**Kick-off: oil-to-air radiator for power transformers**

Our transformer customers need a radiator that hangs on the tank of an oil-filled power transformer and cools its oil without pump or fan. We expect to make 2,000 a year, at a works cost under 1,000 euros each.

**Cooling.** Shed 10 kW at a mean oil rise of 50 K over the air. Oil reaches 105 °C.

**Tank connections (fixed).** Two DN80 valve seats, one above the other, centres 1,250 mm apart, faces in one plane within 1 mm. Each is 150 mm square with four M16 studs on a 160 mm circle (EN 50216-6 pattern). The tank's bonding strap ends in an M8 lug.

**Room.** 600 mm wide, 1,250 mm out from the seats, 550 mm above the upper seat's centre and 150 mm below the lower one's.

**Mass.** 420 kg dry at most. The conservator allows 100 litres of oil.

**Loads.** 100 kPa in service, 200 kPa for 15 minutes at the leak test. Full of oil, it hangs from the two seats alone. One crane hook with a 1 t shackle must lift it level; allow 5 kN.

**Site work.** Fitters fill it without trapping air, and drain it before removal, using ordinary spanners.

**Environment.** Outdoors for its whole life. It ships empty and may wait weeks in a yard; the oil side must arrive clean and free of water, with the gasket faces clear.

**Our works.** We are a sheet-metal and welding shop. Our longest strip die takes 1,250 mm. Arc welding is done by hand, with a nozzle 16 mm wide that must reach every joint.

**Design reasoning**

## How much surface, and what hangs on the tank

Still air takes perhaps 6 W/m²K from closely spaced upright plates, a middling figure. At 50 K that is 300 W/m², so 10 kW needs 33 m².

The radiator comes out at 376 kg dry with 84 litres of oil, about 450 kg or 4.4 kN full. Its centre of mass lies about 625 mm from the seats. The seats are 1,250 mm apart, so the upper one is pulled and the lower one pushed with up to 4.4 × 625 / 1,250 = 2.2 kN.

Pressure is the other main load. At 200 kPa a plain hollow panel of 486 × 1,550 mm would be forced apart with 150 kN, so its sheets must be tied across the whole face.

## Getting the oil to circulate by itself

Only the difference in density moves the oil, so the cooling surface should sit high against the windings. The room above the upper seat allows this.

| Choice | Taken | Alternative | Why it loses |
|---|---|---|---|
| Surface | Flat hollow panels | 40 mm tubes, 1.5 m long | 33 / 0.188 = 176 tubes, 352 end welds; the panels have 40 mouths |
| Height | 1,600 panels, top pipe turned down to the seat | 1,250 panels straight between the seats | Cooling centre 175 lower; even 586 wide it needs 23 panels |
| Turn in the pipe | Two 45° mitres | Bends of 1.5 diameters | The bank moves about 50 further out, which adds to the pull on the seat |
| Sheet | Mild steel, painted | Stainless | About 350 kg at some 3 euros/kg exceeds the whole cost aim |

Twenty panels of 520 × 1,600 give 2 × 0.52 × 1.6 × 20 = 33.3 m². The top header lies 350 above the inlet.

The pitch is 45. Panels are 11.4 thick over the ducts, which leaves 33.6 for air. At a pitch of 55 the radiator would reach 1,299 and overrun the room.

## A panel that holds pressure and still flows

Each panel is two identical shells of 1.2 mm sheet, one turned about its upright axis. Sheet of 1.5 would add some 87 kg and break the mass limit.

- **Ties.** Twelve grooves meet in the middle and are spot welded every 25 mm. They stand at most 43 apart, so along the ducts a spot carries 43 × 25 × 0.2 = 215 N at the leak test. Each groove floor keeps 9 mm flat for a 5.5 mm spot.
- **Ducts.** The grooves leave 13 ducts, 9 deep inside. Their crests total about 254 mm of width, so each extra millimetre of depth adds 0.254 × 1.55 × 20 = 7.9 litres. At 12 deep the oil would pass 100 litres.
- **Spreading.** Four grooves turn toward the header at each end, to spread the oil over the width.

## Joining forty mouths to two pipes

The headers are 88.9 × 3.6 pipe, the DN80 size. They lie in notches in the panel ends. Two round-ended ports of 12 × 20 open into each panel, 45° either side of the pipe's crown.

The port needs a land of 2 a side, because the jig places panels only within 1. Inside a 9 mm duct that would leave a port 5 wide, and 40 of those total 3,800 mm², less than the pipe's bore of 5,240. So the panel swells to a mouth 16 wide inside round each notch. The ports then total 8,360 mm².

Mouths stand 26.6 apart, and the first is 21.3 from the riser. The 16 mm nozzle passes both.

The ports reach to 23.5 from the header's axis, while the panel's floor and ceiling lie at 25. Air therefore leaves the panels at the top and oil at the bottom.

## Carrying the pull round the offset

The pull of 2.2 kN over 350 mm bends the riser with up to 0.77 kNm. On the pipe's 19,800 mm³ that is 39 MPa. Shared weight adds to it: I estimate up to 92 MPa at the flange and 155 at the ends of the bottom header's first ports. An 8 mm plate stiffens the corner that the pull tries to open.

A hole can triple the stress at its edge, so the drain under the inlet stub could see 3 × 92 = 276 MPa. Its boss puts back more steel than the hole's 25 × 3.6 mm takes out, which lowers that.

That hole and the lift govern the pipe's grade. At 5 kN I estimate 190 MPa in the header beside the lug's weld, so the pipes are S355.

## Openings for the fitter and for the yard

A vent on top, a drain underneath and a second drain under the inlet stub use the same M16 × 1.5 plug, with flats for a 22 mm spanner. Two turns open a bleed hole. The O-ring is squeezed from 2.5 to 2.0, which is 20%, and the plug's collar then stops on metal.

For transport, a plastic cap snaps into a groove inside each flange. It stays 1 mm behind the gasket face. Bolted blind plates would cover the faces and cost more.

## Pieces and how they are made

Forty shells each make 80,000 a year, which pays for dedicated press tools. At 1,600 long they exceed our strip dies, so single blanks are pressed.

| Piece | Material | Process | What it asks |
|---|---|---|---|
| Half shell, 40 | DC01, 1.2 | Two press strokes, trimmed | Sloped walls, rounded edges, flat rims |
| Headers, riser, inlet stub | S355 pipe | Sawn; ports, crown hole and boss seats milled | Plain 45° mitres |
| Flange, 2 | S235, 18 | Laser blank, milled | Stock for facing |
| End caps, stiffener, lugs | S235, 4 and 8 | Laser cut | Stock thicknesses |
| Earth tab | Stainless 304 | Sawn, drilled, tapped M8 | Painted except the contact face |
| Bracing rod, 6 | S235, 8 | Cropped, ends upset | Stock bar |
| Boss, 3 | S235 | Turned | Thread clear of the weld |
| Plug, 3 | 11SMnPb30, zinc | Turned, milled, drilled | Thread relief |
| Shipping cap, 2 | LDPE | Injection moulded | Even walls, draft |

Bought: three NBR O-rings, 16 × 2.5.

## Welding order

1. Pair the shells, spot weld the grooves, seam weld the rims, and test each panel with air.
2. Weld top header, riser, stub and stiffener on the bench, where both mitres are open all round.
3. Stand the panels on the bottom header in a comb jig, lay in the offset pipe and weld every mouth.
4. Weld on the rods, then the flanges against a fixture that copies the tank.
5. Add end caps, bosses, lugs and earth tab.
6. Leak test, paint 120 µm outside, paint on the warning, flush and oil inside.
7. Fit plugs with their rings, then the shipping caps.

## Check against the brief

| Target | Verdict |
|---|---|
| 10 kW at 50 K | To be tested; estimate 8.4 to 10.9 kW |
| Seats 1,250 apart, EN pattern | Met as drawn: 1,600 − 350 = 1,250; 150 square, four 18 mm holes on a 160 circle |
| Faces in one plane within 1 | To be tested on the fixture |
| M8 bonding lug | Met: tapped tab on the top header |
| Width 600 | Met: 534 over the rod heads |
| Reach 1,250 | Met: 1,109 |
| 550 above, 150 below | Met: 456 and 106, over the lugs |
| 420 kg dry | Met: 376 kg |
| 100 litres | Met: 84 litres |
| 100 kPa, test at 200 kPa, 105 °C | To be tested |
| Hanging full from the seats | To be tested; estimated peak 276 MPa at the stub's drain, yield 355 |
| 5 kN lift, level | To be tested; lug in line with the centre of mass |
| Filling without trapped air | Missed in part: the vent is on the highest pipe, but see below |
| Draining before removal | Missed in part, see below |
| Ordinary spanners | Met: 22 mm flats on the plugs |
| Outdoor life | To be tested; 120 µm of paint |
| Clean and free of water on arrival, faces clear | Faces met; caps' seal to be tested |
| Nozzle access | Gaps met: 21.3 at the tightest mouth; reach to the headers' crowns, 260 in from the panel edges, to be tested, and the pitch widened, to 52 at most (47 with 22 panels), if the torch can't get there |
| 1,000 euros | Not costed, which must be done before the press tools are ordered; one shell form, mild steel and stock pipe serve it |

Trade-offs, and what may still change:

- **Riser.** With the upper valve shut, riser and stub hold 5,240 mm² × 435 mm = 2.3 litres that cannot reach the bottom header's drain. The inlet stub therefore has its own drain plug underneath, to be opened before the upper flange is loosened. Another 25 ml or so stays beside the bottom header, and as much air beside the top one after filling. I ask the buyer whether the 25 ml may stay.
- **Whole crowns.** The ports stop 5.8 mm short of the bore's crown. Up to 164 mm² × 1,091 mm = 0.18 litres of air could therefore stay in the top of the bottom header after filling. A 12 mm hole in that crown, made with the ports' cutter, lets it out into the rear panel. With a surface tension of some 0.03 N/m and a density of 870 kg/m³, the oil can still hold back a layer 4 × 0.03 / (0.012 × 870 × 9.81) = 1.2 mm deep, about 17 ml in a level header. I put that to the buyer too.
- **Spot welds.** I expect the rims of the most loaded spots to yield locally at the leak test. Before any panel is tested with air, samples must be burst with water, and the spots set closer if the margin is thin.
- **No feet.** The radiator cannot stand; it travels lying on a pallet. Set down upright, it could topple onto a fitter, so a warning painted on the rear panel says: keep it on the hook until all eight nuts are tight, or lay it down. The model doesn't show this warning yet.
- **Rod heads.** They stand 7 mm beyond the panel edges.
- **Cooling.** The estimate centres on 9.65 kW. If the test falls short too, two more panels must go on, at about 413 kg and 92 litres, with the lugs some 45 further back to keep the lift level. The longer radiator pulls 4.85 × 670 / (4.4 × 625) = 1.18 times as hard, which would bring the stub's drain to 326 MPa before its boss helps. Slightly thick sheet could use up the 7 kg left, so the longer radiator must be weighed. The two panels make good a result down to 10 × 20 / 22 = 9.1 kW; a third would break the mass limit, so below that the panel itself must change.

The burst samples and the cooling test hold up the release. They decide on closer spots and on the two further panels, neither of which the model that follows has. The hanging and lifting tests, a trial weld at the headers' crowns and the costing must also come first.

design.py (build123d, millimetres) builds the pieces and their assembly, and ends with product, the parts list, where each made piece names the folder of its shop programs. Its other words: bodies: what moves as one, the first standing still; joins: how the copies of a body hold; joints: a tree, each at 0 in the pose drawn; loose: taken away before the rest moves; flexible: thin and springy; stops: copies that meet at the end of a range; order: each copy with the way it comes from, and how far; show: about six seconds of the product at work; stands: false if it is held, hung or bolted down; mounted: what a wall, door or bench holds; comes_out: pulls right out; part_of: the larger machine; yearly: how many are made in a year; spec: the ratings, loads, sizes and flows of such a product; tools: tool points with their payload; fills: oil, gas, sand, potting or vacuum in a vessel, not drawn.

FILE: design.py
"""Pressed steel transformer radiator with an offset top pipe: 20 panels of 520 x 1600."""
from math import cos, radians, sin, tan

from build123d import *


# Panels: two like half shells each, with 12 welded grooves and 10 flutes that stop short; the headers' axes lie on their ends
panel_w, panel_h, panel_corner = 520, 1600, 15
panel_count, panel_pitch = 20, 45
sheet = 1.2
bulge = 4.5  # half the depth of an oil duct
wall_slope, form_r = 35, 2
side_rim, end_rim, bulge_corner = 17, 25, 10
groove_pitch, flute_w, flute_depth = 21.5, 12, 2.5
groove_land = 12.5  # wider than a flute: 9 stay flat between its fillets, for spot welds of 5.5
welded_grooves = (0, 1, 3, 5, 7, 9)  # counted from the middle
groove_ends = [110, 110, 110, 102, 102, 102, 102, 82, 64, 54, 42]  # from the panel's end, middle groove first
fan_ribs = {3: (55, 35), 7: (100, 20)}  # grooves that turn toward the header: length, angle
rib_bend = 12
flutes = [i for i in range(len(groove_ends)) if i not in welded_grooves]
groove_w = groove_land + 2 * bulge * tan(radians(wall_slope))
mouth_bulge, mouth_r, mouth_foot, mouth_corner = 8, 53, 23.5, 5  # a raised ring round each notch, which gapes over the header's ports
gutter_w, gutter_rim = 100, side_rim  # the panel's floor and ceiling run out into the mouth at 45 degrees
form_margin = 60  # of the press tools, round and under the sheet
bank_l = (panel_count - 1) * panel_pitch
panel_ys = [i * panel_pitch for i in range(panel_count)]

# Pipes: DN80, EN 10220
pipe_d = 88.9
pipe_wall = 3.6
pipe_r, pipe_bore = pipe_d / 2, pipe_d - 2 * pipe_wall
mitre = 45
riser_y, inlet_drop = -75, 350  # a torch passes between the riser and the first panel
header_end = bank_l + 35
notch_d = 90  # takes the pipe at the top of its tolerance of 1%
port_w, port_l, port_angle = 12, 20, 45  # two to a mouth, clear of the crown; they reach the panel's floor and ceiling
crown_hole_d = port_w  # lets the air under the bottom header's crown into the rear panel

# Flanges: the standard radiator flange (EN 50216-6 pattern), for four M16 studs of a DN80 valve
flange_w, flange_t, flange_corner, flange_bore = 150, 18, 10, 86
bolt_circle, bolt_hole = 160, 18
flange_y = -215
socket_d, socket_depth = 90, 4  # the pipe's seat, welded from behind
cap_groove_d, cap_groove_w, cap_groove_depth = 87.2, 4, 8  # for the shipping cap's bead; it starts so far under the face
pipe_start = flange_y + flange_t - socket_depth

# Plates and rods
end_cap_d, end_cap_t = 86, 4
plate_t = 8
stiffener_w, stiffener_slope_h, stiffener_tip, stiffener_snipe = 35, 85, 4, 6
stiffener_h = inlet_drop - pipe_r
tab_w, tab_t, tab_h, tab_y = 20, 12, 40, -10
earth_d, earth_l, earth_core, earth_core_l, earth_z = 8, 12, 6.8, 16, 27  # M8 in the tab's rear edge, for an earth strap's lug
lug_w, lug_eye, lug_eye_h = 64, 30, 30  # for a 1 t shackle
lug_y = 410  # in line with the centre of mass
rod_d, rod_l = 8, bank_l + 30
knob_d, knob_l = 14, 6
rod_y = rod_l / 2 - knob_l - sheet  # the front knob lies on the first panel's rim
rod_heights = [240, 860, 1515]
rod_seats = [(side * panel_w / 2, h - panel_h / 2) for side in (1, -1) for h in rod_heights]
seat_d = rod_d + 0.2  # half-round notches that locate the rods on the rims

# Vent and drains: M16 x 1.5 (ISO 261) plugs with a bleed hole, on an O-ring
vent_y = 2.5 * panel_pitch
drain_y = bank_l - panel_pitch / 2
stub_drain_y = -120  # under the inlet stub, for the oil that the riser holds back
boss_d, boss_h = 28, 36
boss_hole, spigot_d, spigot_l = 25, 24.8, 2
boss_seat_d, boss_seat_z = 28.5, 43  # a spot face on the pipe, from its axis
thread_d, thread_pitch, boss_thread_l = 16, 1.5, 28
boss_bore = thread_d - thread_pitch
seal_bore, seal_cord = 16, 2.5
recess_d, recess_h, recess_chamfer = 23, 2, 0.5  # squeezes the ring by 20%
throat_d, throat_h = 17.7, 7  # clears the plug's lip
collar_d, collar_h, head_d, head_h, plug_chamfer = 32, 5, 26, 9, 1
gland_d, gland_l, lip_d, lip_l = 16.5, 3, 17.3, 1  # the ring is stretched into a groove under the collar, and stays on the plug
shank_l, neck_d, neck_l = 25, 13.5, 5
neck_start = gland_l + lip_l
thread_start, cross_z = neck_start + neck_l, -neck_start - neck_l / 2
bleed_d, bleed_l, cross_d = 4, 20, 3
flats_af, flats_h = 21.8, 8  # for a spanner of 22 (ISO 691)

# Shipping caps: airtight blind plugs, pulled before the flanges are bolted on
cap_d, cap_h, lid_d = flange_bore - 0.6, 6, 75
cap_wall, cap_draft, cap_fillet = 1.2, 0.2, 0.4
bead_d, bead_z, brim_d = cap_groove_d + 0.6, 4.5, flange_bore + 0.4  # snaps into the flange's groove and seals on its floor
pull_w, pull_h, pull_x = 20, 7, 35  # a tab for pliers, which peels the bead out from one side

bottom_z = pipe_r + lug_eye_h + lug_w / 2
middle_z, top_z = bottom_z + panel_h / 2, bottom_z + panel_h
inlet_z = top_z - inlet_drop


def groove_outlines(which, width):
    """The outlines of those grooves, on both sides of the middle."""
    with BuildSketch() as grooves:
        for i in which:
            x, y = (i + 0.5) * groove_pitch, panel_h / 2 - groove_ends[i]
            if i in fan_ribs:
                length, angle = fan_ribs[i]
                tip_x, tip_y = x - length * cos(radians(angle)), y + length * sin(radians(angle))
                with BuildLine():
                    FilletPolyline((tip_x, -tip_y), (x, -y), (x, y), (tip_x, tip_y), radius=rib_bend)
                    offset(amount=width / 2)
                make_face()
            else:
                with Locations((x, 0)):
                    SlotCenterToCenter(2 * y, width, rotation=90)
        mirror(about=Plane.YZ)
    return grooves.sketch


def shell_form(skin):
    """A block whose top is the half shell's oil side (skin = 0) or its air side (skin = sheet)."""
    shift = skin * tan(radians(90 - wall_slope) / 2)
    crest_r, root_r, gutter_h = form_r + skin, form_r + sheet - skin, end_rim - gutter_rim
    with BuildPart() as form:
        with BuildSketch(Plane.XY.offset(skin)) as field:
            with Locations((0, panel_h / 2 - end_rim)):
                Trapezoid(gutter_w + 2 * gutter_h, gutter_h, 45, align=(Align.CENTER, Align.MIN))
            mirror(about=Plane.XZ)
            Rectangle(panel_w - 2 * side_rim, panel_h - 2 * end_rim)
            fillet(field.vertices(), bulge_corner)
            offset(amount=shift)
        extrude(amount=bulge, taper=wall_slope)
        for which, width, depth in ((welded_grooves, groove_w, bulge), (flutes, flute_w, flute_depth)):
            with BuildSketch(Plane.XY.offset(skin + bulge)):
                add(groove_outlines(which, width - 2 * shift))
            extrude(amount=-depth, taper=wall_slope, mode=Mode.SUBTRACT)
        with BuildSketch(Plane.XY.offset(skin)):
            Rectangle(panel_w + 2 * form_margin, panel_h + 2 * form_margin)
        extrude(amount=-form_margin - skin)
        levels = form.faces().filter_by(Plane.XY).group_by(Axis.Z)
        fillet(levels[-1].edges(), crest_r)
        levels = form.faces().filter_by(Plane.XY).group_by(Axis.Z)
        roots = levels[1].edges().filter_by(lambda e: abs(e.center().X) < panel_w / 2 and abs(e.center().Y) < panel_h / 2)
        fillet(roots + levels[2].edges(), root_r)
        with BuildSketch(Plane.XY.offset(skin + bulge)) as mouths:
            with GridLocations(0, panel_h, 1, 2):
                Circle(mouth_r + shift)
            Rectangle(panel_w, panel_h - 2 * (mouth_foot - shift), mode=Mode.INTERSECT)
            fillet(mouths.vertices(), mouth_corner + shift)
        extrude(amount=mouth_bulge - bulge, taper=wall_slope)
        fillet(form.edges(Select.LAST).group_by(Axis.Z)[0].sort_by_distance((panel_w, -panel_h)), root_r)
        fillet(form.edges().group_by(Axis.Z)[-1], crest_r)
    return form.part


def make_half_shell():
    air_side, oil_side = shell_form(sheet), shell_form(0)
    with BuildPart() as shell:
        add(air_side)
        add(oil_side, mode=Mode.SUBTRACT)
        with BuildSketch():
            RectangleRounded(panel_w, panel_h, panel_corner)
            with GridLocations(0, panel_h + notch_d - pipe_d, 1, 2):
                Circle(notch_d / 2, mode=Mode.SUBTRACT)
            with Locations(rod_seats):
                Circle(seat_d / 2, mode=Mode.SUBTRACT)
        extrude(amount=2 * mouth_bulge, both=True, mode=Mode.INTERSECT)
    return shell.part


def pipe(start, end, start_mitre=0, end_mitre=0):
    """A length of pipe along Y; a positive mitre leans the cut's top toward +Y."""
    with BuildPart() as tube:
        with BuildSketch(Plane.ZX.offset(start - pipe_d)):
            Circle(pipe_r)
            Circle(pipe_bore / 2, mode=Mode.SUBTRACT)
        extrude(amount=end - start + 2 * pipe_d)
        for y, angle, keep in ((start, start_mitre, Keep.TOP), (end, end_mitre, Keep.BOTTOM)):
            split(bisect_by=Plane((0, y, 0), z_dir=(0, 1, -tan(radians(angle)))), keep=keep)
    return tube.part


def with_boss_seat(tube, boss_y, outward):
    """A pipe with a boss's hole and spot face on the side `outward` (1: up)."""
    with BuildPart() as seated:
        add(tube)
        for d, z in ((boss_hole, 0), (boss_seat_d, boss_seat_z)):
            with BuildSketch(Plane.XY.offset(outward * z)):
                with Locations((0, boss_y)):
                    Circle(d / 2)
            extrude(amount=outward * pipe_d, mode=Mode.SUBTRACT)
    return seated.part


def header(tube, boss_y, outward):
    """A pipe with two ports for each panel, and a boss's seat on the side `outward` (1: up)."""
    with BuildPart() as ported:
        add(with_boss_seat(tube, boss_y, outward))
        for angle in (-port_angle, port_angle):
            with BuildSketch(Plane.XY.rotated((0, angle, 0))):
                with Locations([(0, y) for y in panel_ys]):
                    SlotOverall(port_l, port_w)
            extrude(amount=-outward * pipe_d, mode=Mode.SUBTRACT)
    return ported.part


def make_top_header():
    return header(pipe(riser_y, header_end, -mitre), vent_y, 1)


def make_bottom_header():
    with BuildPart() as bottom:
        add(header(pipe(pipe_start, header_end), drain_y, -1))
        with BuildSketch():
            with Locations((0, panel_ys[-1])):
                Circle(crown_hole_d / 2)
        extrude(amount=pipe_d, mode=Mode.SUBTRACT)
    return bottom.part


def make_riser():
    return pipe(0, inlet_drop, mitre, mitre)


def make_inlet_stub():
    return with_boss_seat(pipe(0, riser_y - pipe_start, end_mitre=-mitre), stub_drain_y - pipe_start, -1)


def make_flange():
    """The gasket face lies on z = 0, the plate below it."""
    with BuildPart() as flange:
        with BuildSketch():
            RectangleRounded(flange_w, flange_w, flange_corner)
        extrude(amount=-flange_t)
        with Locations(Plane((0, 0, -flange_t), z_dir=(0, 0, -1))):
            CounterBoreHole(flange_bore / 2, socket_d / 2, socket_depth)
        with PolarLocations(bolt_circle / 2, 4, 45):
            Hole(bolt_hole / 2)
        with BuildSketch(Plane.XY.offset(-cap_groove_depth)):
            Circle(cap_groove_d / 2)
        extrude(amount=-cap_groove_w, mode=Mode.SUBTRACT)
    return flange.part


def make_end_cap():
    with BuildPart() as cap:
        with BuildSketch():
            Circle(end_cap_d / 2)
        extrude(amount=end_cap_t)
    return cap.part


def make_stiffener():
    """Its inner corner is sniped to clear the mitre's weld."""
    with BuildPart() as stiffener:
        with BuildSketch():
            Polygon((stiffener_snipe, 0), (stiffener_w, 0), (stiffener_w, stiffener_h - stiffener_slope_h),
                    (stiffener_tip, stiffener_h), (0, stiffener_h), (0, stiffener_snipe), align=None)
        extrude(amount=plate_t / 2, both=True)
    return stiffener.part


def make_earth_tab():
    with BuildPart() as tab:
        with BuildSketch():
            Rectangle(tab_t, tab_w)
        extrude(amount=tab_h)
        with Locations(Plane((0, tab_w / 2, earth_z), z_dir=(0, 1, 0))):
            CounterBoreHole(earth_core / 2, earth_d / 2, earth_l, earth_core_l)
    return tab.part


def make_lifting_lug():
    with BuildPart() as lug:
        with BuildSketch():
            with BuildLine():
                sides = Polyline((-lug_w / 2, lug_eye_h), (-lug_w / 2, 0), (lug_w / 2, 0), (lug_w / 2, lug_eye_h))
                TangentArc(sides @ 1, sides @ 0, tangent=(0, 1))
            make_face()
            with Locations((0, lug_eye_h)):
                Circle(lug_eye / 2, mode=Mode.SUBTRACT)
        extrude(amount=plate_t / 2, both=True)
    return lug.part


def make_bracing_rod():
    with BuildPart() as rod:
        Cylinder(rod_d / 2, rod_l)
        with Locations([(0, 0, side * (rod_l - knob_l) / 2) for side in (-1, 1)]):
            Cylinder(knob_d / 2, knob_l)
    return rod.part


def make_boss():
    """Its shoulder, on z = 0, sits on the spot face; the spigot stays out of the bore, so that it holds back no air or oil."""
    with BuildPart() as boss:
        with BuildSketch():
            Circle(boss_d / 2)
        extrude(amount=boss_h)
        with BuildSketch():
            Circle(spigot_d / 2)
        extrude(amount=-spigot_l)
        with Locations((0, 0, boss_h)):
            CounterBoreHole(boss_bore / 2, recess_d / 2, recess_h)
            CounterBoreHole(thread_d / 2, throat_d / 2, throat_h, boss_thread_l)
        chamfer(boss.edges().group_by(Axis.Z)[-1].sort_by(SortBy.RADIUS)[0], recess_chamfer)
    return boss.part


def make_plug():
    """The collar's sealing face lies on z = 0. Two turns out, air or oil passes the bleed and cross holes."""
    top = collar_h + head_h
    with BuildPart() as plug:
        with BuildSketch(Plane.XZ) as section:
            Polygon((0, -shank_l), (thread_d / 2, -shank_l), (thread_d / 2, -thread_start), (neck_d / 2, -thread_start),
                    (neck_d / 2, -neck_start), (lip_d / 2, -neck_start), (lip_d / 2, -gland_l), (gland_d / 2, -gland_l), (gland_d / 2, 0),
                    (collar_d / 2, 0), (collar_d / 2, collar_h), (head_d / 2, collar_h), (head_d / 2, top), (0, top), align=None)
            chamfer(section.vertices().filter_by(lambda v: v.X > 0 and round(v.Y) in (top, -shank_l)), plug_chamfer)
        revolve(axis=Axis.Z)
        with BuildSketch(Plane.XY.offset(top)):
            Rectangle(collar_d, collar_d)
            Rectangle(collar_d, flats_af, mode=Mode.SUBTRACT)
        extrude(amount=-flats_h, mode=Mode.SUBTRACT)
        with BuildSketch(Plane.XY.offset(-shank_l)):
            Circle(bleed_d / 2)
        extrude(amount=bleed_l, mode=Mode.SUBTRACT)
        with BuildSketch(Plane.YZ):
            with Locations((0, cross_z)):
                Circle(cross_d / 2)
        extrude(amount=neck_d, both=True, mode=Mode.SUBTRACT)
    return plug.part


def make_plug_seal():
    with BuildPart() as seal:
        Torus((seal_bore + seal_cord) / 2, seal_cord / 2)
    return seal.part


def make_shipping_cap():
    """A flat lid in a springy trough, which stands on the pipe's end at z = 0; the bead is drawn at its free size."""
    lid_r, ceiling = lid_d / 2, cap_h - cap_wall
    with BuildPart() as cap:
        with BuildSketch(Plane.XZ) as section:
            Polygon((0, ceiling), (lid_r - cap_wall, ceiling), (lid_r - cap_wall + cap_draft, 0), (cap_d / 2, 0), (bead_d / 2, bead_z),
                    (brim_d / 2, cap_h), (cap_groove_d / 2 - cap_wall, cap_h), (flange_bore / 2 - cap_wall, cap_wall),
                    (lid_r + cap_draft, cap_wall), (lid_r, cap_h), (0, cap_h), align=None)
            fillet(section.vertices().filter_by(lambda v: v.X > 0 and round(v.Y, 1) in (cap_wall, ceiling)), cap_fillet)
        revolve(axis=Axis.Z)
        with BuildSketch(Plane.XY.offset(cap_h)):
            with Locations((pull_x, 0)):
                Rectangle(cap_wall, pull_w)
        extrude(amount=pull_h, taper=1)
    return cap.part


if __name__ == "__main__":
    half_shell, flange, end_cap, lug, rod = make_half_shell(), make_flange(), make_end_cap(), make_lifting_lug(), make_bracing_rod()
    boss, plug, seal, shipping_cap = make_boss(), make_plug(), make_plug_seal(), make_shipping_cap()
    to_front, to_rear, on_edge = Rot(90, 0, 0), Rot(-90, 0, 0), Rot(90, -90, 0)
    crown, keel = Pos(0, 0, top_z + pipe_r), Pos(0, 0, bottom_z - pipe_r) * Rot(0, 180, 0)
    stub_keel = Pos(0, 0, inlet_z - pipe_r) * Rot(0, 180, 0)
    seats = [side * Pos(0, y, boss_seat_z - pipe_r) for side, y in ((crown, vent_y), (keel, drain_y), (stub_keel, stub_drain_y))]
    assembly = Compound(children=[
        Pos(0, 0, bottom_z) * make_bottom_header(),  # Bottom header-1
        *[Pos(0, y, middle_z) * Rot(0, 0, turn) * to_front * half_shell for y in panel_ys for turn in (0, 180)],  # Half shell
        Pos(0, 0, top_z) * make_top_header(),  # Top header-1
        Pos(0, riser_y, inlet_z) * to_front * make_riser(),  # Riser-1
        Pos(0, pipe_start, inlet_z) * make_inlet_stub(),  # Inlet stub-1
        *[Pos(0, flange_y, z) * to_front * flange for z in (inlet_z, bottom_z)],  # Flange
        *[Pos(0, header_end, z) * to_rear * end_cap for z in (top_z, bottom_z)],  # End cap
        Pos(0, riser_y - pipe_r, inlet_z + pipe_r) * on_edge * make_stiffener(),  # Stiffener-1
        crown * Pos(0, tab_y, 0) * make_earth_tab(),  # Earth tab-1
        *[side * Pos(0, lug_y, 0) * on_edge * lug for side in (crown, keel)],  # Lifting lug
        *[Pos(x, rod_y, middle_z + z) * to_rear * rod for x, z in rod_seats],  # Bracing rod
        *[seat * boss for seat in seats],  # Boss
        *[seat * Pos(0, 0, boss_h - recess_h / 2) * seal for seat in seats],  # Plug seal
        *[seat * Pos(0, 0, boss_h) * plug for seat in seats],  # Plug
        *[Pos(0, pipe_start, z) * to_front * shipping_cap for z in (inlet_z, bottom_z)],  # Shipping cap
    ])


def painted(folder, material="mild steel S235"):  # outside only: the oil side is flushed, oiled against rust and shipped sealed
    return {"folder": folder, "material": material, "finish": "#b4c0ba paint"}


def put(copies, way, travel=60):
    return {"put": copies, "from": way, "travel": travel}


up, down, front, rear = [0, 0, 1], [0, 0, -1], [0, -1, 0], [0, 1, 0]
shells = [f"Half shell-{i + 1}" for i in range(2 * panel_count)]
panels = list(zip(shells[::2], shells[1::2]))
rods = [f"Bracing rod-{i + 1}" for i in range(2 * len(rod_heights))]
right_rods, left_rods = rods[:len(rod_heights)], rods[len(rod_heights):]
plug_out, cap_out = 360 * shank_l / thread_pitch, 120
plug_seats = [("vent", vent_y, top_z + boss_seat_z + boss_h, up), ("drain", drain_y, bottom_z - boss_seat_z - boss_h, down),
              ("stub drain", stub_drain_y, inlet_z - boss_seat_z - boss_h, down)]
inlet, outlet = ([0, flange_y + 2 * flange_t, z] for z in (inlet_z, bottom_z))
pipe_steel = "structural steel S355"
working_bar = 1  # leak tested at twice this

product = {
    "name": "Pressed steel transformer radiator",
    "yearly": 2000,
    "part_of": "oil-filled power transformer",
    "stands": False,
    "mounted": ["Flange-1", "Flange-2"],
    "pieces": {
        "Half shell": painted("half_shell", "steel DC01"),
        "Top header": painted("top_header", pipe_steel),
        "Bottom header": painted("bottom_header", pipe_steel),
        "Riser": painted("riser", pipe_steel),
        "Inlet stub": painted("inlet_stub", pipe_steel),
        "Flange": painted("flange"),
        "End cap": painted("end_cap"),
        "Stiffener": painted("stiffener"),
        "Earth tab": {**painted("earth_tab", "stainless steel 304"), "threads": [
            {"male": False, "d": earth_d, "pitch": 1.25, "from": [0, tab_w / 2, earth_z], "to": [0, tab_w / 2 - earth_l, earth_z]}]},
        "Lifting lug": painted("lifting_lug"),
        "Bracing rod": painted("bracing_rod"),
        "Boss": {**painted("boss"), "threads": [
            {"male": False, "d": thread_d, "pitch": thread_pitch, "from": [0, 0, boss_h - throat_h], "to": [0, 0, boss_h - boss_thread_l]}]},
        "Plug": {"folder": "plug", "material": "free-cutting steel 11SMnPb30", "finish": "zinc steel", "threads": [
            {"male": True, "d": thread_d, "pitch": thread_pitch, "from": [0, 0, -thread_start], "to": [0, 0, -shank_l]}]},
        "Plug seal": {"bought": f"ORING {seal_bore}x{seal_cord}", "material": "rubber NBR"},
        "Shipping cap": {"folder": "shipping_cap", "material": "LDPE", "finish": "#b4c0ba plastic", "flexible": True},
    },
    "bodies": {"radiator": [], "vent plug": ["Plug-1"], "drain plug": ["Plug-2"], "stub drain plug": ["Plug-3"],
               "inlet cap": ["Shipping cap-1"], "outlet cap": ["Shipping cap-2"]},
    "joins": [[a, b, "weld"] for a, b in [
        *panels,  # spot welds 25 apart in the welded grooves, seam welds round the rim; all that follow are arc welds
        *[(shell, on) for shell in shells for on in ("Bottom header-1", "Top header-1")],
        # the weld at each crossing takes both shells of the panel, and is listed with one of them
        *[(panel[i % 2], rod) for panel in panels for i, rod in enumerate(rods)],
        ("Riser-1", "Top header-1"), ("Inlet stub-1", "Riser-1"), ("Stiffener-1", "Riser-1"), ("Stiffener-1", "Inlet stub-1"),
        ("Flange-1", "Inlet stub-1"), ("Flange-2", "Bottom header-1"), ("Earth tab-1", "Top header-1"), ("Boss-3", "Inlet stub-1"),
        *[(f"{piece}-{i}", on) for piece in ("End cap", "Boss", "Lifting lug") for i, on in ((1, "Top header-1"), (2, "Bottom header-1"))],
    ]],
    "joints": [
        *[{"name": name, "type": "screw", "on": "radiator", "moves": f"{name} plug", "at": [0, y, z], "axis": way,
           "pitch": thread_pitch, "range": [0, plug_out], "comes_out": True} for name, y, z, way in plug_seats],
        *[{"name": f"uncap {name}", "type": "slide", "on": "radiator", "moves": f"{name} cap", "at": [0, pipe_start, z], "axis": front,
           "range": [0, cap_out], "loose": True} for name, z in (("inlet", inlet_z), ("outlet", bottom_z))],  # snapped in, and taken right away
    ],
    "stops": [{"joint": "vent", "at": 0, "between": ["Plug-1", "Boss-1"]}, {"joint": "drain", "at": 0, "between": ["Plug-2", "Boss-2"]},
              {"joint": "stub drain", "at": 0, "between": ["Plug-3", "Boss-3"]}],
    "order": [
        *[{"group": f"panel {i + 1}", "steps": [{"put": [a]}, put([b], rear)]} for i, (a, b) in enumerate(panels)],
        {"group": "offset pipe", "steps": [  # both mitres are welded all round on the bench
            {"put": ["Top header-1"]}, put(["Riser-1"], front, 120), put(["Inlet stub-1"], front, 120), put(["Stiffener-1"], front, 120)]},
        {"put": ["Bottom header-1"]},
        *[put([f"@panel {i + 1}"], up) for i in range(panel_count)],  # a comb jig holds each within 1 of its ports
        put(["@offset pipe"], up, inlet_drop + pipe_d),
        put(right_rods, [1, 0, 0]), put(left_rods, [-1, 0, 0]),
        put(["Flange-1", "Flange-2"], front), put(["End cap-1", "End cap-2"], rear),
        put(["Boss-1", "Lifting lug-1", "Earth tab-1"], up), put(["Boss-2", "Lifting lug-2"], down), put(["Boss-3"], down),
        *[{"group": f"plug {i}", "steps": [{"put": [f"Plug-{i}"]}, put([f"Plug seal-{i}"], way)]} for i, way in ((1, down), (2, up), (3, up))],
        put(["@plug 1"], up), put(["@plug 2"], down), put(["@plug 3"], down),  # after the leak test and the paint
        put(["Shipping cap-1", "Shipping cap-2"], front),
    ],
    "show": [
        {"move": {"uncap inlet": cap_out, "uncap outlet": cap_out}, "seconds": 1.5},
        {"move": {"vent": plug_out / 2}, "seconds": 1.5}, {"move": {"vent": 0}, "seconds": 1},
        {"move": {"drain": plug_out / 2, "stub drain": plug_out / 2}, "seconds": 1}, {"move": {"drain": 0, "stub drain": 0}, "seconds": 1},
    ],
    "fills": [{"in": "Bottom header-1", "of": "mineral oil", "litres": 84}],  # as in service; the shipping caps are on only while it is empty
    "spec": {
        "mates": [["Flange-1", "radiator"], ["Flange-2", "radiator"], ["Earth tab-1", "M8"]],
        "swap": {"pull": rear, "grip": "Lifting lug-1", "release": "eight M16 nuts on the tank's studs", "live": False, "tools": True},
        "grams": 376000,  # dry
        "cooling": "ONAN", "watts_lost": 10000,  # the transformer's loss that it sheds at a mean oil rise of 50 K
        "loads": [{"on": "Lifting lug-1", "newtons": 5000, "way": up}, *[{"in": copy, "bar": working_bar} for copy in ("Top header-1", "Half shell-1")]],
        "flows": [
            {"of": "mineral oil", "bar": working_bar, "in": inlet, "out": outlet},
            *[{"of": medium, "bar": working_bar, "in": outlet, "out": [collar_d, y, z], "open": {name: 720}, "shut": {name: 0}}
              for medium, (name, y, z, _) in zip(("air", "mineral oil", "mineral oil"), plug_seats)],
        ],
    },
}
